We have a chance to supply a robot vacuum cleaner to a large appliance maker, who will sell it under its own name. It should vacuum hard floors and wipe them wet in the same pass while nobody is at home. They want 100,000 a year and reopen the price every year. It's a middle-of-the-range machine and cost matters a lot: expect every piece and every minute of assembly to be argued over.

It has to get under sofas, so at most 90 mm high, 380 mm across the body (loose bristles don't count) and under 3.5 kg empty. It should plan its way round a flat, in the dark too, and drive at 0.25 m/s or more. It must cross 12 mm door sills, back off from furniture at a push of no more than 5 N, and never go down the stairs. We've promised 2,300 Pa of suction from the fan, 0.35 l for dust, 0.25 l for water and an hour's cleaning on one charge.

The customer already makes the dock, so that's fixed: two contacts 102 mm apart, 19 V at 0.8 A, and an infrared signal to steer by. The IEC 60335 household safety rules apply. Owners must be able to empty the dust, fill the water and clear hair out of the cleaning head without tools, and change the battery with one screwdriver.

# The design

**Fitting everything under 90 mm**

Four demands shape the layout: the height limit, the 12 mm sill, 0.25 l of water carried behind the wheels, and the yearly price talks. I start with the height.

Mapping in the dark rules out a camera, so I buy a class 1 laser scanner. The usual place is a turret on the roof. The scanner's turning head is 18 mm tall, and a body round 68 mm wheels comes to 78.5 mm, so a turret makes 96.5 mm. I put the scanner inside the nose instead, looking out through three dark polycarbonate windows in the bumper. The price is that it sees nothing behind.

From the nose backward come caster and scanner, battery, roller, drive wheels, then the dust bin as a drawer in the rear wall with a flat water tank under it. Dirt is sucked up ahead of the wet cloth. The dust room is about 14,700 mm² by 27.5 mm deep, or 0.40 l. The tank is about 22,300 mm² by 12.7 mm, or 0.28 l.

**Keeping the nose down**

Water and bin hang behind the axle. I estimate the empty robot at 2.95 kg with its centre of gravity 17 mm ahead of the axle, which is 50 kg·mm. A full tank takes away 0.28 kg × 100 mm = 28 kg·mm. That balance holds only because two steel bars of 168 g each lie 125 mm ahead and give 42 kg·mm. Without them a full robot would sit back on its tank. The 22 kg·mm left over carry 0.19 kg of dust 114 mm behind the axle; a full bin has to be weighed. Moving the 200 g battery 25 mm forward would gain only 5 kg·mm. The bars are 60 × 30 × 12 mm, sawn from flat stock, and one piece serves both sides.

**Wheels and sills**

Each wheel has a 12 V brushed motor and three spur stages, 12:44, 13:50 and 12:45, which make 52.9:1. Two stages would need about 7.3:1 each: an 87-tooth wheel at module 0.8 is 70 mm across, larger than the tyre. At 85 rpm the robot does 0.30 m/s. The motor's 3 mN·m gives about 0.11 N·m at 70% efficiency, or 3.2 N per tyre. The cloth presses with about 4 N, so it drags with perhaps 2 N.

The gear case doubles as the suspension arm. It swings about the motor, 55.7 mm ahead of the axle, and drops the wheel 26 mm through 28 degrees. A separate sliding carriage would add guides and pieces. A 10 N spring on a 29 mm lever gives 10 × 29 / 55.7 = 5.2 N at a raised tyre, and about 3 N at full drop.

On a 12 mm sill, a wheel carrying 15 N with the tank full has a lever of 26 mm and needs 0.39 N·m. I estimate the drive's peak at 0.4, so there is almost nothing spare. At that torque the last pinion's teeth carry 0.4 / 0.018 = 22 N, about 19 MPa in acetal, which yields at about 60. The everyday 0.11 N·m gives 5. Ramps on the caster fork and ahead of the roller lift those parts over the edge.

**Cleaning head, air and water**

The roller is 38 mm across, with two rubber blades and two bristle strips. A 12:48 gear pair and a 16:32 belt give 8:1, so 8 mN·m at the motor becomes about 0.05 N·m at 1,100 rpm. Its deck pivots 55 mm behind the roller, beside the air outlet, so the foam seal to the bin hardly moves as the roller rides up. For hair, the guard pulls off at its rear edge and the roller tilts out.

One side brush sweeps the right-hand edge. A second would need another motor and gear case, so the robot follows walls on its right. Its drive uses the same motor pinion and both cluster gears as the wheels, so each of those moulds makes 300,000 pieces a year.

Air runs through roller hood, flap, bin, filter and a bought 28 W blower to the left grille. Two 5 mm foam gaskets, squeezed to 3.6 mm, seal the bin. They push back with 1,184 mm² × 7 kPa = 8 N, which the latch holds.

A tank that drips by gravity would go on dripping at the dock. A small diaphragm pump lifts water into a walled-off gallery with five holes, so the supply stops when the pump does.

**Touching furniture and seeing edges**

The bumper slides 4 mm against two sprung levers, whose flags cut optical beams. At rest the force is 2 × 7 N × 10/34 × 0.82 = 3.4 N, rising to about 4 N. Four infrared sensors watch for stairs. The front pair looks down 17 mm ahead of the caster wheel's axle. Stopping from 0.3 m/s within 10 mm takes 4.5 m/s², before any reaction time. A switch on each arm opens at full drop and stops the wheels. The roller and the side brush must stop too, which isn't in the model yet: a child who lifts the running robot could catch hair or fingers in them.

**What 100,000 a year asks of the shapes**

At this volume nearly all the plastic pieces are injection moulded. Walls are mostly 2 to 3 mm and ribs 1.5 mm, with half a degree of draft or more on most deep walls. Slides are kept for openings that need them, such as two in the top shell and three in the bumper. Chassis and battery door are flame-retardant PC-ABS because they enclose the cells. Shell and bumper are PC-ABS, the bin clear polycarbonate, the gears acetal and PA6 in pairs. The roller core is an extruded length, the axles are turned, and foam, felt and cloth are die cut. Gear case, grille, bumper lever and counterweight each serve both sides.

**Power, leads, assembly and service**

Four 18650 cells give 14.4 V and 2.6 Ah. At work the robot draws about 4.4 A through a 6 A fuse. The charger gives the pack up to 0.74 A × 16.8 V = 12.4 W. That leaves 2.8 W of the dock's 15.2 W for its losses and the electronics, whose draw has to be worked out. Leads run from sockets along the edge of one main board, with slack at the arms and the deck.

Brush drive, roller deck and wheel arms are built on the bench, then laid into the chassis from above. Fan, pump, bumper, scanner and main board follow. The bin slides in and the top shell closes with six screws from below. Battery, roller, guard, side brush and tank go on from underneath. Two screws free the battery door.

**Check against the brief**

- Height 90 mm: met, 78.5, or 84.5 with the larger pack. Width 380 mm: met, about 340 over the bumper strip.
- Mass 3.5 kg empty: met on the 2.95 kg estimate, or 3.05 with the larger pack; to be weighed.
- Dust 0.35 l and water 0.25 l: met, 0.40 and 0.28.
- Speed 0.25 m/s: met, 0.30.
- Suction 2,300 Pa: met at the fan by its rating at 14.4 V, with nothing spare; its pressure at the pack's 12 V has to be asked of the maker. Filter and leaks take a share before the floor, to be tested.
- An hour per charge: missed at full power, 2.6 / 4.4 = 0.59 h, or 35 minutes. The fan takes about half of that current, so an hour is possible only with it turned well down. A second pack would add 200 g, and I have no room for it. Full power for an hour takes 4.4 Ah, so the pack needs four 21700 cells of 5 Ah. They weigh about 0.1 kg more and, two by two at 21 mm instead of 18, take 5 mm more in length and 6 mm in height and depth: main board and roof must rise by that, and the room between scanner and roller has to be worked out.
- 12 mm sill: missed where the sill is narrower than about 30 mm. The wheels are then down again before the tank's front edge, 50 mm behind the axle and 2 mm off the floor, has reached it. The tank needs a ramped front edge, and the arms stronger springs so that the tyres still grip while it climbs. Both have to be worked out and tried, within the 0.03 l of water to spare. Wider sills are to be tested: torque has no margin with a full tank, and the tyre lugs must bite on the edge. Speed allows a lower gear. The stronger springs are needed here too: as the wheels roll off, the tank rests on the sill and leaves each tyre 3 to 5 N.
- 5 N push: 4 N by calculation square on, in a slow touch. Missed at 0.3 m/s: stopping within 4 mm takes 11 m/s², more than the tyres grip, so the bumper bottoms. The robot must slow down first, to a speed still to be worked out. Friction, and blows at the bumper's ends, are to be tested.
- Stairs: to be tested. No sensor looks down at the rear, so reversing must stay on floor already crossed.
- Mapping in the dark: to be tested, with the blind rear as the known weakness: how the map closes without a view behind has to be worked out.
- Dock: contact spacing met, 102 mm; power open until the electronics' draw is known; homing to be tested.
- IEC 60335: to be tested.
- Tool-free emptying, filling and hair removal, and battery by screwdriver: met, by latch, tank buttons, snap-on guard and two screws.
- Price: not costed, and assembly not timed; both must be before the talks. The counterweights are steel that does no cleaning, and I expect the customer to ask about them.

The model that follows has none of this yet. The larger pack with its higher roof, the tank's ramp, the springs, the slower approach and the stop on lifting hold up its release.

design.py (build123d, millimetres) builds the pieces and their assembly, and ends with product, the parts list, where each made piece names the folder of its shop programs. Its other words: bodies: what moves as one, the first standing still; joins: how the copies of a body hold; joints: a tree, each at 0 in the pose drawn; stops: copies that meet at the end of a range; couples: gears, screws, belts and cables; followers: pushed along until they touch; rolls: how it runs on the floor; springs: their two ends; cables: drawn only; order: each copy with the way it comes from, and how far; show: about six seconds of the product at work; along: threaded on before the wire is fixed; bends: pressed aside as the other moves; limbs: a latch, tab or flap that bends as part of its piece; yearly: how many are made in a year; spec: the ratings, loads, sizes and flows of such a product; drives: what moves each axis. Part 1 of 4:

FILE: design.py
"""Robot vacuum cleaner with a mop, 340 across and 78.5 high. The nose points to -y, its left side to +x."""

import math

from build123d import *


SIDES = (1, -1)  # left, right
DRAFT = 0.5
WALL = 3  # chassis and top shell
STOUT = 2.5  # ears, caps and hubs
THIN = 2  # cases, hoods and ducts
RIB = 1.5

# Top shell, panel and key
HEIGHT = 78.5
BODY_R = 168.5  # at the lower edge
BODY_LEAN = 1
SKIRT_Z = 19.5  # lower edge of bumper and flanks
RIM_Z = 78
RIM_ROUND = 2.5
ROOF_Z = 73  # underside of the shell's roof
ROOF_RIBS = (32, 56, 92), (-124, -56, -30, 0, 30, 60, 90, 120)  # x on both sides, y
ROOF_TOP = ROOF_Z + WALL
FLANK_Y, FLANK_BEVEL, END_ROUND = 8.5, 2, 3  # front edge of the flanks; the upper corners of flanks and bumper are rounded
BAY_HALF, BAY_TOP = 137, 69.5  # opening for the bin
PANEL_R = 161
OVAL_W, OVAL_Y, OVAL_RAMP = 156, (-54, 21), 4
KEY_Y, BEZEL_D, KEY_D = -88.5, 67, 36
DISH_D, KEY_TOP = 48, HEIGHT - 1  # the key lies sunk in a dish of the bezel
KEY_PIVOT_Z, KEY_PITCH, KEY_ROCK = 75, 26, 4  # a finger near the rim presses with 3.5 N
TACT_H, KEY_TRAVEL = 4.7, 1  # switches 5 high with 1.3 of travel, which the key presses in by 0.3
KEY_BOARD_Z, KEY_BOARD = 67.8, (54, 36)
KEY_BOARD_SCREWS = [(s * 23, -s * 9) for s in SIDES]
GRILLE_ANGLE = 110  # from the nose
GRILLE_W, GRILLE_Z, GRILLE_T = 73, (22.5, 69.5), 2
GROOVES, GROOVE_PITCH, GROOVE_H, GROOVE_L, GROOVE_DEEP = 9, 5.15, 2.4, 64, 1.1
SLOT_L, SLOT_RIB_X, SLOT_RIB = 47, 13.8, 1.8

# Bumper
BUMPER_Y = -3  # its centre stands ahead of the body's
BUMPER_END = 5  # behind its own centre
BUMPER_TOP_R, BUMPER_IN_R = 168, 164.5
BUMPER_TRAVEL = 4
WINDOW_Z, WINDOW_ROUND, PANE, LEDGE = (36.5, 71), 5.5, 1.8, 2
CENTRE_WINDOW = ((-21.8, 21.8), (-25.6, 25.6))  # ends of the lower edge, of the upper edge
SIDE_WINDOW, SIDE_WINDOW_ANGLE, SIDE_WINDOW_END = (-96.3, -92.6), 51, -13.6  # front end of the lower and upper edge, bearing, y of the rear end
STRIP_Z, STRIP_R, STRIP_ANGLE = (21.3, 29.7), (167.7, 169.8), 88
TONGUE_POST, TONGUE_Z, TONGUE_W = (78, -129), (21.5, 24), 12
SHOE_ANGLE, SHOE_ARC, SHOE_Z = 86.3, 2, (29.1, 31.6)  # at the bumper's ends
SHOE_SOLE_R, SHOE_TOE = 159.4, (157, 30.3)  # radius and z of the raised toe, which stays over the rim when a glancing blow swings that end out
LEVER_PIVOT, LEVER_Z, LEVER_H = (40, -122), 34.5, 5
LEVER_NOSE_ANGLE, LEVER_NOSE_D = 34.5, 6
LEVER_TAIL, LEVER_SPRING_Y, LEVER_SPRING_L, LEVER_SPRING_D = 20.5, 10, 13, 5
LEVER_WEB, LEVER_KNEE, LEVER_BELLY = 2.5, (20, -5.5), (20, -12)  # a web keeps the arm straight under the spring's lasting load
OPTO_AT, OPTO_Z, OPTO_EAR = (30, -102), 27, -6
FLAG_GAP = 0.6  # from the beam to the flag at rest

# Chassis
FLOOR_Z, REAR_Z, STEP_Y = 12, 18, 38  # underside, and where it steps up over the tank
CHASSIS_R, RAMP_R, CHASSIS_RIM_Z = 161, 138, 29
BAY_WALL_Z = 47
FRONT_RIBS = [((62, -60), (62, -122)), ((40, -122), (103.5, -122)), ((53, -60), (104, -60)), ((80, -46), (80, -78.4)), ((62, -78.4), (114, -78.4)), ((62, -113), (112, -113))]
STEP_RIBS, REAR_RIBS = (45, 62, 85), [((62, 37), (62, 93)), ((96, 37), (96, 93)), ((42, 37), (104, 37)), ((96, 66), (135, 66)), ((135, 37), (135, 66))]
SHELL_TOWERS, SHELL_TOWER_Z = [(s * x, y) for x, y in ((26, -140), (156, 21), (120, 83)) for s in SIDES], 60
BATTERY, BATTERY_Y, BATTERY_WELL, BATTERY_ROOF_Z = (72, 38, 38), -71, (77, 41), 55  # 18650 cells, with board and socket in an end cap
BATTERY_PLAY, BATTERY_PAD = 0.6, (36, 30, 3)  # a side; the pack squeezes the foam by a third
DOOR, DOOR_SCREW_X = (103, 44), 45.5
BATTERY_NICHE, BATTERY_PLUG, BATTERY_LEAD_Z = (48.5, -60.5, 13), (8, 9, 12), 50  # end, middle and width of the room for the plug
LEAD_HOLE, LEAD_HOLE_Z = (18, 12.6), 44  # the plugs at both ends of the lead pass it
BATTERY_Z, BATTERY_SOCKET_Z = FLOOR_Z + THIN + 1, 9
PLATE_AT, PLATE, PLATE_T, PLATE_TAB = (51, -108), (14, 18), 0.4, 4
MAIN_SWITCH_AT, MAIN_SWITCH_Z, MAIN_SWITCH_CUT = (85, -93), 16, (13.5, 8.5)
DROP_ANGLE, DROP_R, DROP_SIDE = 12, 153.5, (153, -14)  # drop sensors: the front pair leads the caster by 17, and the robot stops in 10
DROP_CUP, DROP_Z, DROP_EAR = (18, 8), (16.5, 27), 13
DROP_EYE, DROP_SLIT, DROP_SEPTUM = 5.5, (1.3, 4.7), 1.6  # sender and receiver look inward through slits: their beams cross down to 35 under the floor
DROP_WINDOW, DROP_WINDOW_X = (5, 5.4, 1), 3.2
BEACON_Z, BEACON_BOARD = 41, (23, 14)
BEACON_PLACES = [((0, -153), 0), ((128, -89.5), 55), ((-128, -89.5), -55)]  # screw, bearing from the nose
BEACON_EYE, MASK_HALF, MASK_Y, MASK_Z = 7.2, 8.7, -7.3, 51  # behind the mask each front receiver sees its own side, and 6 degrees of the other
LASER_Y, LASER_Z, LASER_D = -113, 35, 37
LASER_EARS = [(s * x, y) for x, y in ((20, -12), (17, 14)) for s in SIDES]
SPEAKER_ANGLE, SPEAKER_R, SPEAKER_Z, SPEAKER_D, SPEAKER_H = -111, 159.5, 46, 28, 5
REED_AT, REED_Z, REED_PITCH = (-70, 86), 27, 16
WEIGHT, WEIGHT_R, WEIGHT_ANGLE, WEIGHT_Z = (60, 30, 12), 140.5, 27, 40.2  # they keep the caster down against a full tank and bin
WEIGHT_HOLES = [(-16, -5), (4.5, 3.5)]

# Boards
BOARD_T, SMALL_BOARD_T = 1.6, 1.2
MAIN_BOARD, MAIN_BOARD_Y, MAIN_BOARD_Z = (152, 76), -54, 59
MAIN_BOARD_SCREWS = [(s * x, y) for x, y in ((44, -86), (70, -54)) for s in SIDES]
ENCODER_D, ENCODER_TAB = 24, 8
SOCKET_Z, SMALL_SOCKET_H = 63, 4.3
DROP_SOCKET, BEACON_SOCKET, ENCODER_SOCKET, KEY_SOCKET = (-3.5, 0), (0, 7), (0, 8.3), -12
SOCKETS = {  # on the main board: the way that each faces, and its place along that edge
    "main switch": (0, -80), "battery": (0, -67), "left wheel": (0, -42.8), "left lift": (0, -32), "left side drop": (0, -24.5),
    "laser": (180, -79), "side brush": (180, -68), "right wheel": (180, -42.8), "right lift": (180, -32), "right side drop": (180, -24.5),
    "left front drop": (270, 25), "left bump": (270, 35), "dock": (270, 55), "left beacon": (270, 66),
    "right front drop": (270, -25), "right bump": (270, -35), "centre beacon": (270, -55), "right beacon": (270, -66),
    "speaker": (90, -62), "pump": (90, -52), "bin": (90, -42), "roller": (90, -28), "keys": (90, KEY_SOCKET), "fan": (90, 53),
}

# Screws
BOSS_D, PILOT, CLEAR = 6, 2.3, 3.3  # for 2.9 screws
SMALL_BOSS_D, SMALL_PILOT, SMALL_CLEAR = 4.6, 1.7, 2.5  # for 2.2 screws

# Snap arms: width, thickness, barb, length of its return ramp
TANK_SNAP, GUARD_SNAP = (10, 2, 0.8, 0.8), (8, 1.3, 0.7, 0.7)  # each lets go at a pull of about 14 and 8 N
TANK_CATCH, GUARD_CATCH, LID_CATCH = (10, 1.2, 0.7, 0), (8, 1.3, 0.7, 0), (12, 1.3, 0.6, 0)  # square-faced

# Gearing: module, teeth of the pinion, teeth of the wheel
FIRST, SECOND, THIRD = (0.5, 12, 44), (0.6, 13, 50), (0.8, 12, 45)
BRUSH_STAGE, ROLLER_STAGE = (0.8, 12, 40), (0.6, 12, 48)
SHIFT, BACKLASH = 0.35, (0.08, 0.2)  # in modules; taken off the pinion, off the wheel
FIRST_FACE, SECOND_FACE, THIRD_FACE, LAY_FACE = (4.5, 8.5), (9.7, 14.2), (3.2, 9.2), (3.2, 7.8)  # where each wheel's teeth lie along its shaft
CASE_FLOOR, CASE_RIM, CASE_TOP = 2.5, 15, 17.5  # along the shafts, from the motor's face
PIN_D, PIN_L, PIN_Z = 2, 16, 1
CAN_D, CAN_SCREWS, MOTOR_SHAFT_D = 24.4, 17, 2  # wheel and side brush motors
WHEEL_CAN_L, BRUSH_CAN_L = 30.8, 12.3

# Drive wheels
WHEEL_D, WHEEL_W, TRACK = 68, 16, 230
RIM_D, TREAD, LUGS = 60, 1.4, 20
AXLE_Z = WHEEL_D / 2
CASE_X = TRACK / 2 + WHEEL_W / 2 + 0.6  # the gear case's inner face
NOSE_R, TAIL_R = 14.4, 21.3  # the gear case round motor and axle
ARM_DROP = 28  # degrees
AXLE_D, AXLE_FLAT, AXLE_ENDS, AXLE_FLAT_END, AXLE_KNURL = 4.97, 1.9, (-11.5, 14.5), -3.8, (3.5, 9)
AXLE_THREAD = (7, 9)  # M2.5: tapped, drilled
BUSH = (5, 9, 5)
HORN, HORN_ANGLE, HORN_R = 30, 104, (9, 6)
ARM_SPRING_D, ARM_SPRING_WIRE, SPRING_POST_Y = 7, 0.8, 21
WELL = [(105.5, -71, 2), (142.3, -71, 2), (142.3, -48, 4), (146, -38, 2), (146, 29.5, 2), (125, 29.5, 3.5), (125, 36, 2), (105.5, 36, 2)]
WELL_WALL, HOUSING_ROOF_Z = 2.2, 57
HOUSING_SCREWS, HOUSING_EAR_ROOTS = [(114, -78.4), (153.5, 8), (135, 37)], [(114, -72), (147, 8), (135, 30.5)]
DROP_SWITCH_AT, SWITCH_HINGE = (131, -42.1, 65.4), (-5.4, 5.3)
SWITCH_TAGS = {"COM": -5.08, "NO": 0, "NC": 5.08}  # of a subminiature microswitch, from the lever's hinge on

# Caster
CASTER_Y, CASTER_TRAIL, CASTER_D, CASTER_W = -138, 5, 22, 13
CASTER_PIN, CASTER_RIM_Z, CASTER_SKID_Z = (2.5, 20), 16, 5.5
CASTER_WELL_D, CASTER_ROOF_Z, CASTER_BOSS_Z = 39, 31, 41
STEM_D, STEM_Z, STEM_KNURL, CLIP_GROOVE = 4, (23, 43.5), (25, 30), 3.2

# Roller deck
ROLLER_Y, ROLLER_D, ROLLER_HALF, CORE_D, CORE_BORE = -12, 38, 73, 20, 9
ROLLER_Z = ROLLER_D / 2
STRIP_SLOT, STRIP_ROOT = 1.5, 7
HOOD_R, HOOD_HALF, HOOD_Z = 21, 78, 8  # inside
PORT = (52, 14)  # both air ports of the bin
DECK_PIVOT, DECK_PIN_D, DECK_COLLAR_D = (43, 32.5), 5, 8  # y, z
DECK_DROP, DECK_FLOAT = 1, 5  # degrees below and above a level floor
MOUTH_Y, CRADLE_X, CRADLE_PITCH = 48, 39.5, 13
FLOAT_POST, LUG_Z = (58, -51), 20
DECK_OPENING = (-101, 87, -45, 23)
GUARD_Z, GUARD_WINDOW, GUARD_HOOK_X, GUARD_CATCH_Z = 5.5, (150, 33), 42, 23
SKID_Y, SKID_ANGLE, SKID_T = (-29.5, -43.5), 30, 2.3  # it begins above the chassis' underside, so that a sill lifts the deck
BELT_PITCH, BELT_TEETH, BELT_W, BELT_Z, PULLEY_TEETH, PULLEY_GAP = 2, 55, 6, 8.5, (16, 32), 30.58
BELT_CASE_X, BELT_RIM, BELT_TOP = -81, 16.3, 18.3
ROLLER_MOTOR, ROLLER_CAN_D, ROLLER_CAN_L, ROLLER_CAN_SCREWS = (-29, 29), 27.7, 37.8, 16  # from the roller's axis
BELT_CASE_EARS = [(26.5, 0.5), (-26.5, -5)]  # the front one stands above the skid
BEARING_SEAT, CRUSH_RIBS = (19.5, 5), 6
SPLINE, SPLINE_LAND, SPLINE_PLAY = (6.9, 2.2), 3, 0.22  # a cross of four straight ribs drives the roller

# Side brush
BRUSH_AT, BRUSH_REACH, BRUSH_ARMS, BRUSH_POSE, TUFT_W = (-99, -105), 91, 3, -76, 17  # the tips stay clear of the tyre and the roller
BRUSH_HUB_Z, BRUSH_HUB_D, BRUSH_HUB_T, BRUSH_SQUARE = 6, 28, 3, 5.6
BRUSH_ARM_L, BRUSH_ARM_W, TUFT_ROOT = 22, 9, 9  # only bristles reach beyond the bumper, even when it is pushed in
BRUSH_CASE_Z, BRUSH_CASE_ANGLE = 39.5, 18
BRUSH_CASE_EARS = [(-13, -18.5), (36, 19.5), (52, -28)]

# Fan, ducts and pump
FAN_AT, FAN_D, FAN_Z, FAN_INLET_D, FAN_HUB_D = (78, 62), 57, (32, 49.5), 30, 27
FAN_EARS, FAN_EAR_Z, FAN_SHOULDER = [(-28, -18), (-26, 22), (30, 16)], 34, (4, 4.2)
FAN_OUTLET = (31, -27.5, -7.5)  # along the outlet, and from and to across it
EXHAUST_L, EXHAUST_MOUTH = 36, (-43.5, -7, 29, 63)
OUTLET_Z, GASKET_T, GASKET_GAP, GASKET_BAND = 60, 5, 3.6, 4  # the bin squeezes the foam by 28%, with 8 N on both gaskets together
PUMP_AT, PUMP_D, PUMP_L, PUMP_EARS = (-80, 66.5, 42), 20, 42, [(-16, -14), (-16, 14)]
WATER_PORTS, SPIGOT_D, SPIGOT_Z = [(-52, 73), (-52, 60)], 3.2, (13.5, 27)  # return, suction
HOSE = (3, 5)

# Bin
BIN_R, BIN_FRONT, BIN_Z, BIN_RIM_Z, LID_TOP = 167.6, 95, REAR_Z + WALL, 60, 69
BIN_NOSE_HALF, BIN_NOSE_Y, TRAY_Z = 35, MOUTH_Y + GASKET_GAP - 0.2, 50.5  # at the rim, which leans out by that 0.2; 0.41 l under the tray
FILTER, FILTER_Y = (100, 36, 10), 121
TRAY_SEAL_T, FILTER_SEAL_T, SQUEEZE = 3, 2, 0.33  # foam
FILTER_Z = TRAY_Z + THIN + FILTER_SEAL_T * (1 - SQUEEZE)
LATCH_POCKET, LATCH_SHELF_Z, LATCH_Z, LATCH_TRAVEL = (12.5, 147, 160.3), 45, 53, 3
LATCH_RAMP, LATCH_PLAY = 22, 0.1  # degrees
LATCH_SPRING_D, LATCH_SPRING_L, SMALL_WIRE = 7.8, 19.5, 0.6
HINGE_PIN = (2, 12)  # of lid and flap
FLAP_PIVOT, FLAP_T, FLAP_BARREL = (BIN_NOSE_Y + 5, 48), 1.8, 4.4  # y, z
LID_PIVOT, LID_OPEN, KNUCKLE_D = (BIN_NOSE_Y - 3.9, BIN_RIM_Z), 120, 6  # y, z
LID_KNUCKLE, BIN_EAR = (18, 27.2), (27.5, 31.5)  # from and to along the hinge
LID_CATCH_AT, DENT = (24.5, 163), (20, 157.5)  # width and floor of the finger's room behind the catch
BIN_OUT, CATCH_LIFT = 155, 6  # how far the bin is drawn out, and degrees that the catch bends, before the lid opens
TRAY_TAB_X, TRAY_TAB = 66, (1.6, 26, 12)
MAGNET, MAGNET_AT = (6, 3), (REED_AT[0], BIN_FRONT + 5.7)  # its axis lies along the reed, which gets 3.5 mT

# Tank
TANK_R, TANK_SIDE_Y, TANK_Z, TANK_WALL = 167.5, 62, (2, 17.7), 1.5  # holds 0.3 l
TANK_SEAM_Z, TANK_STEP = 11, 0.5  # the band round its upper half
CATCH_ANGLE, CATCH_BUTTON_Z = 134, (9, 17)  # release buttons
CATCH_R, CATCH_Z, CATCH_HEAD = 158, 19.5, 1.4
TANK_NOSE, GALLERY_Y = (100, 50), WATER_PORTS[0][1]  # half width and front edge of its middle part
DIRECTOR, WELD_GROOVE = (0.7, 0.6), (0.9, 0.3)  # width and height; the weld melts half of the energy director's height
TANK_HOOK, TANK_LEAD_IN, FILL_AT, FILL_D = (130, 85), 1.8, (0, 140), 14
DRIP_HOLES = [(0, 1), (45, 1.2), (-45, 1.2), (90, 1.5), (-90, 1.5)]  # x, diameter
CLOTH_T, HOOK_PAD, HOOK_STRIP = 2.5, (40, 16), (190, 16)
HOOK_STRIP_Y, HOOK_PADS = TANK_NOSE[1] + 12, [(119, TANK_SIDE_Y + 12), (-119, TANK_SIDE_Y + 12), (0, 148)]  # strip and side pads hold the whole leading edge


# ---------------------------------------------------------------- sketches and features
ADD, CUT, KEEP = Mode.ADD, Mode.SUBTRACT, Mode.INTERSECT
FAR = 400


def tan(degrees):
    return math.tan(math.radians(degrees))


def polar(r, angle, about=(0, 0)):
    return about[0] + r * math.cos(math.radians(angle)), about[1] + r * math.sin(math.radians(angle))


def heading(a, b):
    return math.degrees(math.atan2(b[1] - a[1], b[0] - a[0]))


def both(point):
    return [(s * point[0], point[1]) for s in SIDES]


def moved(place, point):
    """Where a point of a piece lies once the piece is in its place."""
    return tuple((place * Pos(*point)).position)


def rounded(face, radius, *corners):
    near = [min(face.vertices(), key=lambda v: math.dist((v.X, v.Y), c)) for c in corners]
    return face.fillet_2d(radius, near)


def outline(*corners):
    """A polygon; a corner's third number is its radius."""
    face = Face(Wire.make_polygon([c[:2] for c in corners]))
    face = face if face.normal_at().Z > 0 else Face(Wire.make_polygon([c[:2] for c in corners[::-1]]))
    for c in corners:
        if len(c) > 2 and c[2]:
            face = rounded(face, c[2], c[:2])
    return face


def rect(x0, x1, y0, y1, r=0):
    return outline((x0, y0, r), (x1, y0, r), (x1, y1, r), (x0, y1, r))


def pad(size, at=(0, 0), r=0, grow=0):
    return rect(at[0] - size[0] / 2 - grow, at[0] + size[0] / 2 + grow, at[1] - size[1] / 2 - grow, at[1] + size[1] / 2 + grow, r)


def disc(d, at=(0, 0)):
    return Face(Wire.make_circle(d / 2, Plane(origin=(at[0], at[1], 0))))


def hull(*circles):
    """The outline that a band takes round circles (centre, radius), given anticlockwise."""
    pairs = list(zip(circles, circles[1:] + circles[:1]))
    ways = [heading(a, b) - math.degrees(math.acos((ra - rb) / math.dist(a, b))) for (a, ra), (b, rb) in pairs]
    edges = []
    for k, ((a, ra), (b, rb)) in enumerate(pairs):
        turn = (ways[k] - ways[k - 1]) % 360
        edges.append(Edge.make_three_point_arc(*[polar(ra, ways[k - 1] + turn * t, a) for t in (0, 0.5, 1)]))
        edges.append(Edge.make_line(polar(ra, ways[k], a), polar(rb, ways[k], b)))
    return Face(Wire(edges))


def merged(*faces):
    return (faces[0] + faces[1:]).faces()[0]


def inset(face, by):
    return Face(face.outer_wire().offset_2d(-by)) if by else face


def prism(sketch, z0, z1, draft=DRAFT):
    """The sketch, laid at z0 and drawn to z1; it narrows on the way by the draft."""
    way, solids = math.copysign(1, z1 - z0), []
    for face in sketch.faces():
        solid = Solid.extrude(Pos(Z=z0) * face, (0, 0, z1 - z0))
        if draft:
            walls = [f for f in solid.faces() if abs(f.normal_at().Z) < 0.5]
            solid = solid.draft(walls, Plane(origin=(0, 0, z0), z_dir=(0, 0, way)), draft)
        solids.append(solid)
    return solids[0] if len(solids) == 1 else Compound(solids)


def slab(sketch, z0, z1):
    return prism(sketch, z0, z1, 0)


def across(sketch, x0, x1):
    """A side view (y, z) drawn along x."""
    return Plane.YZ * slab(sketch, x0, x1)


def turned(*corners, at=(0, 0), arc=360):
    """A half section (radius, z) turned about an upright axis."""
    return Pos(at[0], at[1]) * Solid.revolve(Plane.XZ * outline(*corners), arc, Axis.Z)


def rod(d, z0, z1, at=(0, 0)):
    return slab(disc(d, at), z0, z1)


def boss(at, top, foot=FLOOR_Z, d=BOSS_D):
    return prism(disc(d, at), top, foot, -DRAFT)


def pilot(at, mouth, depth, d=PILOT, draft=DRAFT):
    """A cored hole for a thread-forming screw, with a lead-in; a negative depth runs upward."""
    way = math.copysign(1, depth)
    return turned((0, mouth), (d / 2 + 0.3, mouth), (d / 2, mouth - 0.3 * way), (d / 2 - abs(depth) * tan(draft), mouth - depth), (0, mouth - depth), at=at)


def bore(d, mouth, floor, at=(0, 0)):
    """A straight hole for a pin or shaft, with a lead-in."""
    return pilot(at, mouth, mouth - floor, d, 0)


def seat(d, mouth, floor, at=(0, 0)):
    """For a bush or bearing: it grips on a straight band at the floor, and widens from there to the mouth."""
    way = math.copysign(1, mouth - floor)
    return turned((0, mouth), (d / 2 + 0.35, mouth), (d / 2 + 0.05, mouth - 0.3 * way), (d / 2, floor + 2.9 * way), (d / 2, floor), (0, floor), at=at)


def barb(tip):
    """The end of a hose spigot's half section."""
    return (SPIGOT_D / 2 + 0.05, tip - 2.3), (SPIGOT_D / 2 + 0.25, tip - 2), (SPIGOT_D / 2 - 0.2, tip), (0, tip)


def notch(d, at, up=FAR):
    """A round-bottomed notch (across, z), open upward; downward if up is negative."""
    flare = abs(up) * tan(1)
    a, b = (at[0] - d / 2, at[1]), (at[0] + d / 2, at[1])
    sides = Wire.make_polygon([b, (b[0] + flare, at[1] + up), (a[0] - flare, at[1] + up), a], close=False)
    return Face(Wire([*sides.edges(), Edge.make_three_point_arc(a, (at[0], at[1] - math.copysign(d / 2, up)), b)]))


def hook(root, catch, wide, thick, bite, ramp, head=2.8):
    """A snap arm that stands on z = root with its face on x = 0; the barb points to +x, catches at z = catch, and lets go over its ramp, if it has one."""
    way = math.copysign(1, catch - root)
    tip, lean = catch + (ramp + head) * way, abs(catch - root) * tan(0.7)
    side = outline((-lean, root), (0, catch), (bite, catch + ramp * way), (bite, catch + (ramp + min(0.6, head / 4)) * way), (-0.3, tip), (-thick, tip), (-thick - 2 * lean, root))
    return Plane.XZ * slab(side, -wide, wide) & prism(pad((12, wide)), root, tip)


def toothed(teeth, flank):
    """A wheel whose tooth has the flank [(radius, half angle), ...] from root to tip; tooth 0 lies on +x."""
    edges, step = [], 360 / teeth
    for k in range(teeth):
        rise, fall = ([polar(r, k * step + s * a) for r, a in flank] for s in (-1, 1))
        edges += [Edge.make_three_point_arc(*rise[-3:]), Edge.make_three_point_arc(rise[-1], polar(flank[-1][0], k * step), fall[-1]), Edge.make_three_point_arc(*fall[:-4:-1])]
        if len(flank) > 3:
            edges += [Edge.make_line(*rise[:2]), Edge.make_line(*fall[:2])]
        edges.append(Edge.make_line(fall[0], polar(flank[0][0], (k + 1) * step - flank[0][1])))
    face = Face(Wire(edges))
    return face if face.normal_at().Z > 0 else -face


def gear(module, teeth, shift, backlash):
    """Involute teeth of 20 degrees."""
    involute = lambda a: math.tan(a) - a
    pitch, pressure = module * teeth / 2, math.radians(20)
    base, root, tip = pitch * math.cos(pressure), pitch - module * (1.25 - shift), pitch + module * (1 + shift)
    half = (math.pi / 2 + 2 * shift * math.tan(pressure) - backlash) / teeth + involute(pressure)
    low = max(base, root)
    flank = [(r, math.degrees(half - involute(math.acos(base / r)))) for r in (low, (low + tip) / 2, tip)]
    return toothed(teeth, [(root, flank[0][1])] + flank if root < base else flank)


def pinion_of(stage):
    return gear(stage[0], stage[1], SHIFT, BACKLASH[0])


def wheel_of(stage):
    return gear(stage[0], stage[2], -SHIFT, BACKLASH[1])


def spacing(stage):
    return stage[0] * (stage[1] + stage[2]) / 2


def room_for(stage):
    """Radius of a case round the stage's wheel."""
    return stage[0] * (stage[2] / 2 + 1 - SHIFT) + 0.7


def pulley_r(teeth):
    return teeth * BELT_PITCH / (2 * math.pi) - 0.254


def pulley(teeth):
    """Grooves for a round-toothed belt of 2 mm pitch (GT2)."""
    r = pulley_r(teeth)
    return toothed(teeth, [(r - down, 180 / teeth - math.degrees(half / r)) for down, half in ((0.75, 0.2), (0.45, 0.52), (0, 0.66))])


def meshed(centres, stages):
    """Places of the gears of a train, from the motor on, each turned into mesh with the one before."""
    angles = [0]
    for a, b, (_, small, large) in zip(centres, centres[1:], stages):
        way = heading(a, b)
        angles.append(way + 180 + 180 / large - (angles[-1] - way) * small / large)
    return [Pos(*c) * Rot(Z=angle) for c, angle in zip(centres, angles)]


# ---------------------------------------------------------------- places worked out from the sizes
FLIP = Rot(X=180)
ARM_L = spacing(FIRST) + spacing(SECOND) + spacing(THIRD)
ARM_SHAFTS = [(0, 0), (spacing(FIRST), 0), (spacing(FIRST) + spacing(SECOND), 0), (ARM_L, 0)]
ARM_SCREWS = [(22, 15), (22, -15), (ARM_L + TAIL_R + 2.5, 0)]
ARMS = [Location(Plane(origin=(s * CASE_X, -ARM_L, AXLE_Z), x_dir=(0, 1, 0), z_dir=(s, 0, 0))) for s in SIDES]
ARM_GEARS = meshed(ARM_SHAFTS, [FIRST, SECOND, THIRD])
HORN_TIP = polar(HORN, HORN_ANGLE)
HORN_X = CASE_X + (CASE_RIM + CASE_TOP) / 2
ARM_SPRING_Y, ARM_SPRING_Z = HORN_TIP[0] + 5.4 - ARM_L, AXLE_Z + HORN_TIP[1]
ARM_SPRING_L = SPRING_POST_Y - ARM_SPRING_Y
ENCODER_Z = -WHEEL_CAN_L - 1.5
ENCODERS = [arm * Pos(Z=ENCODER_Z) * FLIP * Rot(Z=90 + 90 * s) for s, arm in zip(SIDES, ARMS)]
AXLES = [arm * Pos(ARM_L) for arm in ARMS]
DROP_SWITCHES = [Location(Plane(origin=(*at, DROP_SWITCH_AT[2]), x_dir=(0, 0, -1), z_dir=(-1, 0, 0))) for at in both(DROP_SWITCH_AT)]

BRUSH_CASE = Location(Plane(origin=(*BRUSH_AT, BRUSH_CASE_Z), x_dir=(*polar(1, BRUSH_CASE_ANGLE), 0), z_dir=(0, 0, -1)))
BRUSH_SHAFTS = [(spacing(BRUSH_STAGE) + spacing(SECOND), -spacing(FIRST)), (spacing(BRUSH_STAGE) + spacing(SECOND), 0), (spacing(BRUSH_STAGE), 0), (0, 0)]
BRUSH_GEARS = meshed(BRUSH_SHAFTS, [FIRST, SECOND, BRUSH_STAGE])
BRUSH_SQUARE_ANGLE = heading(BRUSH_AT, moved(BRUSH_CASE * BRUSH_GEARS[3], (1, 0, 0))) - BRUSH_POSE
BRUSH = Pos(*BRUSH_AT) * Rot(Z=BRUSH_POSE)
BRUSH_MOTOR = BRUSH_CASE * Pos(*BRUSH_SHAFTS[0]) * Rot(Z=90)

BELT_CASE = Location(Plane(origin=(BELT_CASE_X, ROLLER_Y, ROLLER_Z), x_dir=(0, -1, 0), z_dir=(-1, 0, 0)))
MOTOR_REACH = math.hypot(*ROLLER_MOTOR)
LAY_SHAFT = polar(PULLEY_GAP, heading((0, 0), ROLLER_MOTOR) - math.degrees(math.acos((PULLEY_GAP**2 + MOTOR_REACH**2 - spacing(ROLLER_STAGE) ** 2) / (2 * PULLEY_GAP * MOTOR_REACH))))
ROLLER_GEARS = meshed([ROLLER_MOTOR, LAY_SHAFT], [ROLLER_STAGE])
ROLLER_MOTOR_PLACE = Pos(*ROLLER_MOTOR) * Rot(Z=heading(ROLLER_MOTOR, LAY_SHAFT))
ROLLER = Location(Plane(origin=(0, ROLLER_Y, ROLLER_Z), x_dir=(0, 1, 0), z_dir=(1, 0, 0)))
ROLLER_ENDS = [ROLLER * Pos(Z=ROLLER_HALF), ROLLER * FLIP * Pos(Z=ROLLER_HALF)]  # idle, driven
FLOAT_STOP_Z = DECK_PIVOT[1] + polar(math.dist(DECK_PIVOT, (FLOAT_POST[1] - 4, LUG_Z + THIN)), heading(DECK_PIVOT, (FLOAT_POST[1] - 4, LUG_Z + THIN)) - DECK_FLOAT)[1]
COAMING_Z = LUG_Z - (DECK_PIVOT[0] - DECK_OPENING[2] + 1.8) * tan(DECK_DROP)
CRADLE_Z = DECK_PIVOT[1] + DECK_PIN_D / 2 + 0.2
CRADLE_SCREWS = [(s * CRADLE_X, DECK_PIVOT[0] + k * CRADLE_PITCH / 2) for s in SIDES for k in (-1, 1)]

LEVER_NOSE = polar(BUMPER_IN_R + (LEVER_Z - SKIRT_Z - LEVER_H / 2) * tan(DRAFT) - LEVER_NOSE_D / 2, LEVER_NOSE_ANGLE - 90, (0, BUMPER_Y))
LEVERS = [Pos(s * LEVER_PIVOT[0], LEVER_PIVOT[1], LEVER_Z) * Rot(Y=90 - 90 * s) for s in SIDES]
LEVER_SEAT_X = LEVER_PIVOT[0] - 1.5 - LEVER_SPRING_L
OPTOS = [Pos(s * OPTO_AT[0], OPTO_AT[1], OPTO_Z) * Rot(Z=90 - 90 * s) for s in SIDES]
DROPS = [Pos(*polar(DROP_R, s * DROP_ANGLE - 90)) * Rot(Z=90 - s * (90 - DROP_ANGLE)) for s in SIDES] + [Pos(*at) * Rot(Z=90) for at in both(DROP_SIDE)]
BEACONS = [Pos(*at, BEACON_Z) * Rot(Z=angle) for at, angle in BEACON_PLACES]
DROP_BOARDS = [place * Pos(Z=DROP_Z[1] + SMALL_BOARD_T) * FLIP for place in DROPS]
MAIN_SWITCH = Pos(*MAIN_SWITCH_AT, MAIN_SWITCH_Z) * FLIP
TACTS = [Pos(0, KEY_Y + s * KEY_PITCH / 2, KEY_BOARD_Z + SMALL_BOARD_T) for s in SIDES]
BUMPER = Pos(0, BUMPER_Y)
SPEAKER = Rot(Z=SPEAKER_ANGLE) * Pos(0, -SPEAKER_R)
FAN = Pos(*FAN_AT) * Rot(Z=GRILLE_ANGLE - 90)
FAN_SCREWS = [(FAN_AT[0] + x, FAN_AT[1] + y) for x, y in FAN_EARS]
EXHAUST = FAN * Location(Plane.YZ.offset(FAN_OUTLET[0]))
PUMP_FOOT_Z = PUMP_AT[2] - PUMP_D / 2
PUMP_SCREWS = [(PUMP_AT[0] + x, PUMP_AT[1] + y) for x, y in PUMP_EARS]
REED_SCREWS = [(REED_AT[0] + s * REED_PITCH / 2, REED_AT[1]) for s in SIDES]
LATCH_Y = (LATCH_POCKET[1] + LATCH_POCKET[2]) / 2
LID_HOOK = Pos(*LID_CATCH_AT) * Rot(Z=-90)
LID_PINS, FLAP_PINS = ([Pos(s * x, *at) * Rot(Y=-90 * s) for s in SIDES] for x, at in ((BIN_EAR[1], LID_PIVOT), (BIN_NOSE_HALF - 0.2, FLAP_PIVOT)))
TANK_CATCHES = [Rot(Z=s * CATCH_ANGLE - 90) * Pos(CATCH_R) for s in SIDES]
TANK_HOOKS = [Pos(s * TANK_HOOK[0], TANK_HOOK[1]) * Rot(Z=90 - 90 * s) for s in SIDES]
GUARD_HOOKS = [(Pos(s * GUARD_HOOK_X, ROLLER_Y + k * (HOOD_R + THIN + 1.2)) * Rot(Z=-90 * k), root, snap)
               for s in SIDES for k, root, snap in ((-1, HOOD_Z + 2.6, GUARD_CATCH), (1, HOOD_Z, GUARD_SNAP))]
WEIGHTS = [Rot(Z=s * WEIGHT_ANGLE) * Pos(0, -WEIGHT_R, WEIGHT_Z + WEIGHT[2] / 2) * Rot(Y=90 - 90 * s) for s in SIDES]
WEIGHT_SCREWS = [moved(place, (*at, 0))[:2] for place in WEIGHTS for at in WEIGHT_HOLES]


# ---------------------------------------------------------------- top shell, panel, key
def body_r(z):
    return BODY_R - (z - SKIRT_Z) * tan(BODY_LEAN)


def body_band(outer, inner, z0=SKIRT_Z, z1=RIM_Z):
    """A ring between two depths under the body's outer face."""
    return turned((body_r(z0) - outer, z0), (body_r(z1) - outer, z1), (body_r(z1) - inner, z1), (body_r(z0) - inner, z0))


def outward(sketch, angle=0, start=120):
    """A front view (x, z) drawn outward through the rim, on a bearing from the nose."""
    return Rot(Z=angle) * (Plane.XZ * slab(sketch, start, 230))


def behind(y):
    return across(outline((y - 10 * tan(DRAFT), SKIRT_Z - 10), (y + (RIM_Z - SKIRT_Z) * tan(DRAFT), RIM_Z, END_ROUND), (FAR, RIM_Z), (FAR, SKIRT_Z - 10)), -FAR, FAR)


def flank_bevels():
    """Along the front edge of each flank."""
    corner = lambda z, s: [(s * (body_r(z) + out - FLANK_BEVEL - 0.3), FLANK_Y + (z - SKIRT_Z) * tan(DRAFT) + back, z) for out, back in ((-1, -1), (5, -1), (5, 5))]
    return [Solid.make_loft([Wire.make_polygon(corner(z, s)) for z in (SKIRT_Z - 1, RIM_Z + 1)], ruled=True) for s in SIDES]


def latch_lead_in():
    r = body_r(BAY_TOP)
    return across(outline((r - 2.4, BAY_TOP), (r + 1, BAY_TOP), (r + 1, BAY_TOP + 3.4 * tan(LATCH_RAMP))), -9, 9)


def bay_opening():
    flare = BAY_TOP * tan(DRAFT)
    return outward(outline((-BAY_HALF - flare, 0), (BAY_HALF + flare, 0), (BAY_HALF, BAY_TOP, 1), (-BAY_HALF, BAY_TOP, 1)), 180, 80)


def grille_opening(by=0):
    """Its ends are bevelled, so that a slide leaves it sideways."""
    edge = math.sqrt(body_r(sum(GRILLE_Z) / 2) ** 2 - (GRILLE_W / 2) ** 2)
    sections = [Plane.XZ.offset(edge + out) * pad((GRILLE_W + 2 * out * tan(GRILLE_ANGLE - 88), GRILLE_Z[1] - GRILLE_Z[0]), (0, sum(GRILLE_Z) / 2), 3, -by) for out in (-10, 10)]
    return Solid.make_loft([section.outer_wire() for section in sections], ruled=True)


def make_top_shell():
    rebate, roof_r, lip = PANEL_R + 0.3, PANEL_R - 0.3, REAR_Z + WALL + 0.5
    with BuildPart() as shell:
        # flanks and rear rim, with a return at their front ends
        add(turned((BODY_R, SKIRT_Z), (body_r(RIM_Z), RIM_Z, RIM_ROUND), (rebate, RIM_Z, 0.4), (rebate, ROOF_TOP), (rebate - 2, ROOF_TOP), (rebate - 2, ROOF_Z), (rebate + 1.5, ROOF_Z),
                   (rebate + 1.6, ROOF_TOP - 0.3), (body_r(ROOF_TOP) - WALL, ROOF_TOP - 0.3), (BODY_R - WALL, SKIRT_Z)))
        add(turned((BODY_R - 1, SKIRT_Z), (body_r(ROOF_TOP) - 1, ROOF_TOP), (rebate - 1.5, ROOF_TOP), (rebate - 1.5, lip), (rebate + 0.4, lip), (rebate + 0.6, SKIRT_Z))
            & across(outline((0, 0), (FLANK_Y + 1.7, 0), (FLANK_Y + WALL, RIM_Z), (0, RIM_Z)), -FAR, FAR))
        add(behind(FLANK_Y), mode=KEEP)
        add([*flank_bevels(), bay_opening()], mode=CUT)
        for cutter in (body_band(-1, GRILLE_T) & grille_opening(), grille_opening(LEDGE)):
            add([Rot(Z=s * GRILLE_ANGLE) * cutter for s in SIDES], mode=CUT)
        # roof, with an apron behind the bumper
        add(rod(2 * roof_r, ROOF_Z, ROOF_TOP))
        apron = turned((roof_r + 0.47, lip), (roof_r, ROOF_Z), (roof_r - 2.1, ROOF_Z), (roof_r - 1.5, lip))
        over_shoe = [(-FAR, BAY_TOP), (-17.6, BAY_TOP), (-17, SHOE_Z[1] + 0.4), (-2.2, SHOE_Z[1] + 0.4)]
        add(apron & across(outline(*over_shoe, (-2, lip), (FLANK_Y + 1.8, lip), (FLANK_Y + WALL, RIM_Z), (-FAR, RIM_Z)), -FAR, FAR))  # it drops behind the gaps at the bumper's ends
        xs, ys = ROOF_RIBS
        ribs = [pad((0, ys[-1] - ys[0]), (s * x, (ys[0] + ys[-1]) / 2), 0, RIB / 2) for x in xs for s in SIDES] + [pad((2 * xs[-1], 0), (0, y), 0, RIB / 2) for y in ys]
        add(prism(merged(*ribs), ROOF_Z, ROOF_Z - 3))
        runner = outline((0, ROOF_Z), (0, LID_TOP + 0.15), (142, LID_TOP + 0.15), (150, BAY_TOP + 0.5), (150, ROOF_Z))
        add([prism(pad((RIB, 150), (s * 20, 75)), ROOF_Z, LID_TOP) & across(runner, -FAR, FAR) for s in SIDES])  # the bin runs under these, which keep its lid down
        add([prism(pad((RIB, 36), (x, FAN_AT[1] + 6)), ROOF_Z, OUTLET_Z + PORT[1] / 2 + THIN) for x in xs[1:]])  # hold the intake hood down
        add([prism(pad((RIB, 8), (FAN_AT[0] + s * (PORT[0] / 2 + THIN + RIB / 2), FAN_AT[1] + 22)), ROOF_Z, OUTLET_Z + 4, 1) for s in SIDES])  # and square to the bin
        add([prism(rect(s * 5 - 0.8, s * 5 + 0.8, LATCH_POCKET[2] - 0.35, body_r(ROOF_Z) - 1.5), ROOF_TOP - 0.1, BAY_TOP) for s in SIDES])  # the latch's catch
        add(latch_lead_in(), mode=CUT)
        add([boss(at, SHELL_TOWER_Z, ROOF_Z) for at in SHELL_TOWERS])
        add([pilot(at, SHELL_TOWER_Z, -13) for at in SHELL_TOWERS], mode=CUT)
        # seat of the key and bosses of its board
        posts = [(x, KEY_Y + y) for x, y in KEY_BOARD_SCREWS]
        add([slab(pad((KEY_D + 11, 5), (0, KEY_Y)), ROOF_Z - 0.7, ROOF_Z), *[boss(at, KEY_BOARD_Z + SMALL_BOARD_T, ROOF_Z, SMALL_BOSS_D) for at in posts]])
        add([rod(KEY_D + 1, ROOF_Z - 2, ROOF_TOP, (0, KEY_Y)), across(notch(2.2, (KEY_Y, KEY_PIVOT_Z + 0.1), 3), -KEY_D / 2 - 4, KEY_D / 2 + 4)], mode=CUT)
        add([pilot(at, KEY_BOARD_Z + SMALL_BOARD_T, -5.9, SMALL_PILOT) for at in posts], mode=CUT)
    return shell.part


def make_top_panel():
    with BuildPart() as panel:
        with BuildSketch(Plane.XY.offset(ROOF_TOP)):
            Circle(PANEL_R)
        extrude(amount=RIM_Z - ROOF_TOP)
        fillet(panel.edges().sort_by(Axis.Z)[-1], 0.6)
        with BuildSketch(Plane.XY.offset(RIM_Z)):  # the oval field
            SlotCenterPoint((0, sum(OVAL_Y) / 2), (0, OVAL_Y[1]), OVAL_W)
        extrude(amount=HEIGHT - RIM_Z, taper=math.degrees(math.atan2(OVAL_RAMP, HEIGHT - RIM_Z)))
        with Locations((0, KEY_Y, HEIGHT)):
            Hole(BEZEL_D / 2 + 0.2)
    return panel.part


def make_button_bezel():
    inner = KEY_D / 2 + 0.3
    with BuildPart() as bezel:
        add(turned((inner, ROOF_TOP), (BEZEL_D / 2, ROOF_TOP), (BEZEL_D / 2, HEIGHT - 0.1, 0.5), (DISH_D / 2 - 2, HEIGHT - 0.1, 14), (inner, KEY_TOP - 0.2)))
    return bezel.part


def make_key():
    """One rocker for both keys: start at the front, home at the rear."""
    top, foot = KEY_TOP, KEY_PIVOT_Z - 1
    with BuildPart() as key:
        add(turned((0, top), (KEY_D / 2, top, 0.6), (KEY_D / 2, foot), (KEY_D / 2 - 1.4, foot), (KEY_D / 2 - 1.5, top - 1.8), (0, top - 1.8)))
        add([across(disc(2, (0, KEY_PIVOT_Z)), s * (KEY_D / 2 - 1), s * (KEY_D / 2 + 3.7)) for s in SIDES])  # trunnions
        add([rod(2, KEY_BOARD_Z + SMALL_BOARD_T + TACT_H, top - 1, (0, s * KEY_PITCH / 2)) for s in SIDES])  # plungers
    return key.part


def make_grille():
    middle = sum(GRILLE_Z) / 2
    rows = [middle + (k - (GROOVES - 1) / 2) * GROOVE_PITCH for k in range(GROOVES)]
    spans = [(-SLOT_L / 2, -SLOT_RIB_X - SLOT_RIB / 2), (-SLOT_RIB_X + SLOT_RIB / 2, SLOT_RIB_X - SLOT_RIB / 2), (SLOT_RIB_X + SLOT_RIB / 2, SLOT_L / 2)]
    with BuildPart() as grille:
        add(body_band(0, GRILLE_T) & grille_opening(0.15))
        for z in rows:  # grooves that run out at both ends
            ends = [(s * GROOVE_L / 2, -math.sqrt(body_r(z) ** 2 - (GROOVE_L / 2) ** 2) - 0.1) for s in SIDES]
            floor = Edge.make_three_point_arc(ends[0], (0, GROOVE_DEEP - body_r(z)), ends[1])
            mouth = Wire.make_polygon([ends[1], (ends[1][0], -180), (ends[0][0], -180), ends[0]], close=False)
            add(slab(Face(Wire([floor, *mouth.edges()])), z - GROOVE_H / 2, z + GROOVE_H / 2), mode=CUT)
        add([outward(rect(a, b, z - GROOVE_H / 2, z + GROOVE_H / 2)) for z in rows[1:-1] for a, b in spans], mode=CUT)
    return grille.part


# ---------------------------------------------------------------- bumper
def bumper_r(z):
    return BODY_R - (BODY_R - BUMPER_TOP_R) * (z - SKIRT_Z) / (RIM_Z - SKIRT_Z)


def bumper_band(outer, inner):
    return Rot(Z=90) * turned((BODY_R - outer, SKIRT_Z), (BUMPER_TOP_R - outer, RIM_Z), (BUMPER_TOP_R - inner, RIM_Z), (BODY_R - inner, SKIRT_Z))


def window(edges, by):
    (a, b), (c, d) = edges
    low, high, r = WINDOW_Z[0] + by, WINDOW_Z[1] - by, WINDOW_ROUND - by
    return outline((a + by, low, r), (b - by, low, r), (d - by, high, r), (c + by, high, r))


def centre_opening(by=0):
    return outward(window(CENTRE_WINDOW, by))


def left_opening(by=0):
    """Its rear end runs along x, the way that its slide leaves."""
    front = outward(window([(start, 30) for start in SIDE_WINDOW], by), SIDE_WINDOW_ANGLE)
    return front + across(window([(-108, SIDE_WINDOW_END)] * 2, by), 110, 230)


def strip_band(grow=0):
    """The rubber strip, wrapped round the bumper."""
    low, high, angle = STRIP_Z[0] - grow, STRIP_Z[1] + grow, STRIP_ANGLE + grow / 3
    return Rot(Z=-90 - angle) * turned((STRIP_R[0], low), (STRIP_R[1] + grow, low, 0.9), (STRIP_R[1] + grow, high, 0.9), (STRIP_R[0], high), arc=2 * angle)


def tongue_plan(side):
    x, y = side * TONGUE_POST[0], TONGUE_POST[1] - BUMPER_Y
    return outline((x - TONGUE_W / 2, -160), (x + TONGUE_W / 2, -160), (x + TONGUE_W / 2, y + 6, 4), (x - TONGUE_W / 2, y + 6, 4)) & disc(2 * BUMPER_IN_R + 2)


def shoes(*section):
    """They carry the bumper's ends between the chassis' rim and the shell's apron"""
    return [Rot(Z=s * (SHOE_ANGLE + SHOE_ARC / 2) - 90 - SHOE_ARC / 2) * turned((BUMPER_IN_R + 1, SKIRT_Z), *section, arc=SHOE_ARC) for s in SIDES]


def make_bumper():
    openings = lambda by: [centre_opening(by), left_opening(by), left_opening(by).mirror(Plane.YZ)]
    top_in = BUMPER_IN_R + (RIM_Z - SKIRT_Z) * tan(DRAFT)
    with BuildPart() as bumper:
        add(Rot(Z=90) * turned((BODY_R, SKIRT_Z), (BUMPER_TOP_R, RIM_Z, 2.2), (top_in, RIM_Z, 0.6), (BUMPER_IN_R, SKIRT_Z)))
        add(across(outline((BUMPER_END + 0.1, 10), (BUMPER_END - 0.5, RIM_Z, END_ROUND), (-FAR, RIM_Z), (-FAR, 10)), -FAR, FAR), mode=KEEP)
        add([bumper_band(-1, PANE) & opening for opening in openings(0)], mode=CUT)  # rebates for the panes
        add(openings(LEDGE), mode=CUT)
        add(strip_band(0.1), mode=CUT)
        add([slab(tongue_plan(s), *TONGUE_Z) for s in SIDES])  # slotted tongues
        add(shoes((BUMPER_IN_R - 0.1, SKIRT_Z), (BUMPER_IN_R - 0.3, SHOE_Z[0]), (SHOE_SOLE_R, SHOE_Z[0]), SHOE_TOE, (SHOE_TOE[0], SHOE_Z[1]), (BUMPER_IN_R + 1, SHOE_Z[1])))
        for x, y in both((TONGUE_POST[0], TONGUE_POST[1] - BUMPER_Y)):
            add(slab(pad((BOSS_D + 1, BOSS_D + BUMPER_TRAVEL), (x, y - BUMPER_TRAVEL / 2), BOSS_D / 2), *TONGUE_Z), mode=CUT)
    return bumper.part


def pane(opening):
    with BuildPart() as glass:
        add(bumper_band(0, PANE))
        add(opening, mode=KEEP)
    return glass.part


def make_centre_window():
    return pane(centre_opening(0.15))


def make_left_window():
    return pane(Rot(Z=-SIDE_WINDOW_ANGLE) * left_opening(0.15))


def make_right_window():
    return mirror(make_left_window(), Plane.YZ)


def make_bumper_strip():
    with BuildPart() as strip:
        add(strip_band())
    return strip.part

# ---------------------------------------------------------------- bin
def bin_plan(by=0):
    """At the rim, drawn in by that much."""
    half, nose, front = BAY_HALF - 0.6 - by, BIN_NOSE_HALF - by, BIN_FRONT + by
    corner = max(3.5 - by, 0.5)
    shape = outline((-nose, BIN_NOSE_Y + by, corner), (nose, BIN_NOSE_Y + by, corner), (nose, front, 3 + by), (half + 5, front), (half + 5, FAR), (-half - 5, FAR), (-half - 5, front), (-nose, front, 3 + by))
    return rounded((shape & disc(2 * (BIN_R - by))).faces()[0], corner, *both((half, front)))


def latch_pocket(grow=0):
    half, front, back = LATCH_POCKET
    return rect(-half - grow, half + grow, front - grow, FAR if grow else back)


def dent(grow=0):
    """It runs down the rear wall beside the latch, under the lid's catch."""
    (x, _), (wide, floor) = LID_CATCH_AT, DENT
    return rect(x - wide / 2 - grow, x + wide / 2 + grow, floor - grow, FAR)


def bin_room(by):
    return bin_plan(by) - latch_pocket(by) - dent(by)


def dust_room():
    """Under the tray; its front wall carries the flap's seat."""
    floor = BIN_Z + THIN
    seat = prism(rect(-PORT[0] / 2 - 2.5, PORT[0] / 2 + 2.5, BIN_NOSE_Y, FLAP_PIVOT[0] - FLAP_T / 2 - 0.2), FLAP_PIVOT[1] - 4, floor, -DRAFT)
    return prism(bin_room(2.4), TRAY_Z, floor) - seat


def pin_holes(places, d, start, end):
    return [place * rod(d, start, end) for place in places]


def outlet_notch(mouth, floor):
    flare = abs(mouth - floor) * tan(1)
    x0, x1 = FAN_AT[0] - PORT[0] / 2, FAN_AT[0] + PORT[0] / 2
    return Plane.XZ * slab(outline((x0 - flare, mouth), (x1 + flare, mouth), (x1, floor), (x0, floor)), -BIN_FRONT - 4, -BIN_FRONT + 1)


def inlet_port():
    return outward(pad(PORT, (0, DECK_PIVOT[1]), 2), 0, -FLAP_PIVOT[0])


def latch_well():
    half, _, back = LATCH_POCKET
    return prism(merged(latch_pocket(), rect(2 - half, half - 2, back - 1, BIN_R + 3)), LATCH_SHELF_Z + THIN, LID_TOP + 1, -DRAFT)


def latch_hollow():
    half, front, _ = LATCH_POCKET
    return prism(rect(-half, half, front, BIN_R - 3), BIN_Z - 1, LATCH_SHELF_Z)


def make_bin():
    floor, (y, z), r = BIN_Z + THIN, LID_PIVOT, KNUCKLE_D / 2
    ear = merged(disc(KNUCKLE_D, LID_PIVOT), rect(y, BIN_NOSE_Y + 1, z - r, z))
    with BuildPart() as tub:
        add(prism(bin_plan(), BIN_RIM_Z, BIN_Z))
        add([prism(bin_room(1.6), BIN_RIM_Z, TRAY_Z), dust_room()], mode=CUT)  # the step carries the filter tray
        add([outlet_notch(BIN_RIM_Z, TRAY_Z + THIN + TRAY_SEAL_T), inlet_port(), latch_well(), latch_hollow(), rod(BOSS_D - 0.1, LATCH_SHELF_Z - 1, LATCH_Z, (0, LATCH_Y))], mode=CUT)
        add([prism(pad((3, RIB), (s * (LATCH_POCKET[0] - 1), LATCH_Y)), LATCH_Z - LATCH_TRAVEL, LATCH_SHELF_Z + 1, -DRAFT) for s in SIDES])  # stops of the latch
        add([prism(dent(), BIN_RIM_Z - THIN, BIN_Z, -DRAFT), slab(dent() & rect(-FAR, FAR, LID_CATCH_AT[1] - 0.1, FAR), BIN_RIM_Z - THIN, BIN_RIM_Z)], mode=CUT)  # leaves a ledge for the lid's catch
        add([across(ear, s * BIN_EAR[0], s * BIN_EAR[1]) for s in SIDES])  # the lid's hinge
        add(pin_holes(LID_PINS, HINGE_PIN[0] + 0.2, 0, BIN_EAR[1] - BIN_EAR[0]) + pin_holes(FLAP_PINS, HINGE_PIN[0] - 0.03, -1, 3), mode=CUT)
        d, thick = MAGNET
        add(prism(pad((thick, d), MAGNET_AT, 0, 1.3), floor + d, floor, -DRAFT) - prism(pad((thick + 0.1, d + 0.1), MAGNET_AT), floor, floor + d, -DRAFT))  # the magnet stands on edge in this pocket
    return tub.part


def lid_plan(by=0):
    half, _, back = LATCH_POCKET
    return bin_room(by) if by else bin_plan() - merged(latch_pocket(), rect(-half, half, back - 1, FAR))


def make_bin_lid():
    """It swings open at the nose once a finger has lifted its catch."""
    ceiling, skirt = LID_TOP - THIN, TRAY_Z + THIN + TRAY_SEAL_T * (1 - SQUEEZE)
    (y, z), r, (wide, thick, *_) = LID_PIVOT, KNUCKLE_D / 2, LID_CATCH
    heel = (BIN_NOSE_Y + 0.06 - y) / math.cos(math.radians(LID_OPEN))  # meets the bin's nose when the lid is open
    with BuildPart() as lid:
        add(prism(lid_plan(), BIN_RIM_Z, LID_TOP))
        add(prism(lid_plan(1.85), BIN_RIM_Z, skirt))  # this skirt presses the tray's seal
        add([prism(lid_plan(2.9), skirt, ceiling, 0.7), outlet_notch(skirt, OUTLET_Z + PORT[1] / 2), prism(dent(), BIN_RIM_Z, ceiling)], mode=CUT)
        pads = [(x * (FILTER[0] / 2 - 3), FILTER_Y + s * (FILTER[1] / 2 - 0.8)) for x in (-1, 0, 1) for s in SIDES]
        add([prism(pad((5, 1.4), at), ceiling, FILTER_Z + FILTER[2]) for at in pads])  # press the filter on its seal; the air passes between them
        add(slab(rect(-LID_KNUCKLE[1], LID_KNUCKLE[1], y + heel, BIN_NOSE_Y + 1), z, z + r))  # leaf and knuckles of the hinge
        add([across(disc(KNUCKLE_D, LID_PIVOT), s * LID_KNUCKLE[0], s * LID_KNUCKLE[1]) for s in SIDES])
        add(pin_holes(LID_PINS, HINGE_PIN[0] - 0.04, 0, HINGE_PIN[1]), mode=CUT)
        add(LID_HOOK * slab(rect(-0.11, 1.2, -wide / 2 - 0.2, wide / 2 + 0.2), ceiling, LID_TOP), mode=CUT)
        add([LID_HOOK * hook(ceiling, BIN_RIM_Z - THIN, *LID_CATCH), LID_HOOK * prism(rect(-thick, -0.3, 0.3 - wide / 2, wide / 2 - 0.3), BIN_RIM_Z - 4, TRAY_Z + THIN)])  # catch with its finger lip
    return lid.part


def make_filter_tray():
    top = TRAY_Z + THIN
    with BuildPart() as tray:
        add(slab(bin_room(1.9), TRAY_Z, top))
        add(prism(pad(FILTER, (0, FILTER_Y), 1.5, 1.7) - pad(FILTER, (0, FILTER_Y), 0, 0.1), top, top + 5))
        add([prism(pad(TRAY_TAB[:2], (s * TRAY_TAB_X, FILTER_Y), 0.5), top, top + TRAY_TAB[2]) for s in SIDES])  # tabs to lift it by
        with BuildSketch(Plane.XY.offset(TRAY_Z)):  # coarse screen under the filter
            with Locations((0, FILTER_Y)), GridLocations(6, FILTER[1] / 2 - 1, 16, 2):
                RectangleRounded(4.4, FILTER[1] / 2 - 3, 1)
        extrude(amount=THIN, mode=CUT)
    return tray.part


def make_tray_seal():
    """It lies on the tray's rim and bears on the bin's wall, so that no air passes round the tray or in under the lid."""
    with BuildPart() as seal:
        with BuildSketch():
            add(bin_room(1.3))
            add(bin_room(4.6), mode=CUT)
        extrude(amount=TRAY_SEAL_T)
    return seal.part


def make_filter_seal():
    with BuildPart() as seal:
        with BuildSketch():
            Rectangle(*FILTER[:2])
            Rectangle(FILTER[0] - 5, FILTER[1] - 4.4, mode=CUT)
        extrude(amount=FILTER_SEAL_T)
    return seal.part


def make_inlet_flap():
    """It hangs on two pins in closed bores."""
    end, floor = BIN_NOSE_HALF - 2.8, BIN_NOSE_HALF - 0.5 - HINGE_PIN[1]
    with BuildPart() as flap:
        with BuildSketch():
            RectangleRounded(PORT[0] + 3.4, FLAP_PIVOT[1] - BIN_Z - 3, 1, align=(Align.CENTER, Align.MAX))
        extrude(amount=FLAP_T / 2, both=True)
        add([across(disc(FLAP_BARREL), s * (floor - 1.5), s * end) for s in SIDES])
        add([across(disc(HINGE_PIN[0] + 0.2), s * floor, s * end) for s in SIDES], mode=CUT)
    return flap.part


def make_bin_latch():
    half, front, back = LATCH_POCKET
    top, depth = LID_TOP - 0.5, back - front - LATCH_PLAY
    with BuildPart() as latch:
        add(prism(pad((2 * half - 0.5, depth), r=1), LATCH_Z, top))
        add(prism(pad((2 * half - 0.5, depth), grow=-1.5), LATCH_Z, top - THIN), mode=CUT)
        add(slab(rect(2.4 - half, half - 2.4, depth / 2 - 1, BIN_R - LATCH_Y - 0.6, 0.8), LATCH_Z, LATCH_Z + STOUT))  # thumb ledge
        add(prism(pad((2 * half - 7, 1.4), (0, BIN_R - LATCH_Y - 1.4)), LATCH_Z + STOUT, LATCH_Z + STOUT + 2.5))  # its lip draws the bin out
        tooth = back - LATCH_Y
        crest = BAY_TOP + 2.5
        add(across(outline((tooth - 1.2 - (crest - top) / tan(LATCH_RAMP), top), (tooth - 0.4, top), (tooth - 0.4, crest), (tooth - 1.2, crest)), -FAR, FAR) & prism(pad((16, FAR)), top, crest))
        add(prism(disc(BOSS_D), top - THIN, LATCH_SHELF_Z))  # guide of the spring
        add(pilot((0, 0), LATCH_SHELF_Z, -21), mode=CUT)
    return latch.part


def make_gasket():
    with BuildPart() as gasket:
        with BuildSketch():
            RectangleRounded(PORT[0] + 2 * GASKET_BAND, PORT[1] + 2 * GASKET_BAND, 3)
            RectangleRounded(*PORT, 1, mode=CUT)
        extrude(amount=GASKET_T)
    return gasket.part


# ---------------------------------------------------------------- tank
def tank_plan(by=0):
    half, front, side = TANK_NOSE[0] - by, TANK_NOSE[1] + by, TANK_SIDE_Y + by
    shape = outline((-half, front, 6 - by), (half, front, 6 - by), (half, side, 4 + by), (FAR, side), (FAR, FAR), (-FAR, FAR), (-FAR, side), (-half, side, 4 + by))
    return rounded((shape & disc(2 * (TANK_R - by))).faces()[0], 12 - by, *both((TANK_R, side)))


def tank_body(by=0):
    """The tray's outside, or its room; its lower edge is rounded where it meets a carpet."""
    foot, rim, r = TANK_Z[0] + by, TANK_Z[1] - TANK_WALL, 3.5 - by
    body = prism(tank_plan(by + TANK_STEP), rim, foot, 2)
    body = body.fillet(r, body.faces().sort_by(Axis.Z)[0].edges())
    return body if by else body + prism(tank_plan(), rim, TANK_SEAM_Z, 2)


def gallery(grow=0):
    return merged(pad((186, 2.6), (0, GALLERY_Y), 0, grow), disc(9 + 2 * grow, WATER_PORTS[0]))


def hook_cell(grow=0):
    return rect(-4 - grow, 3 + grow, -6.5 - grow, 6.5 + grow, 1 + grow)


def catch_cell(grow=0):
    """A notch in the tank's side."""
    return rect(-4 - grow, 13, -6.3 - grow, 6.3 + grow, 1 + grow)


def catch_button(by=0):
    return rect(-0.5 + 0.4 * by, TANK_R - CATCH_R - 0.3 - by, by - TANK_CATCH[0] / 2, TANK_CATCH[0] / 2 - by)
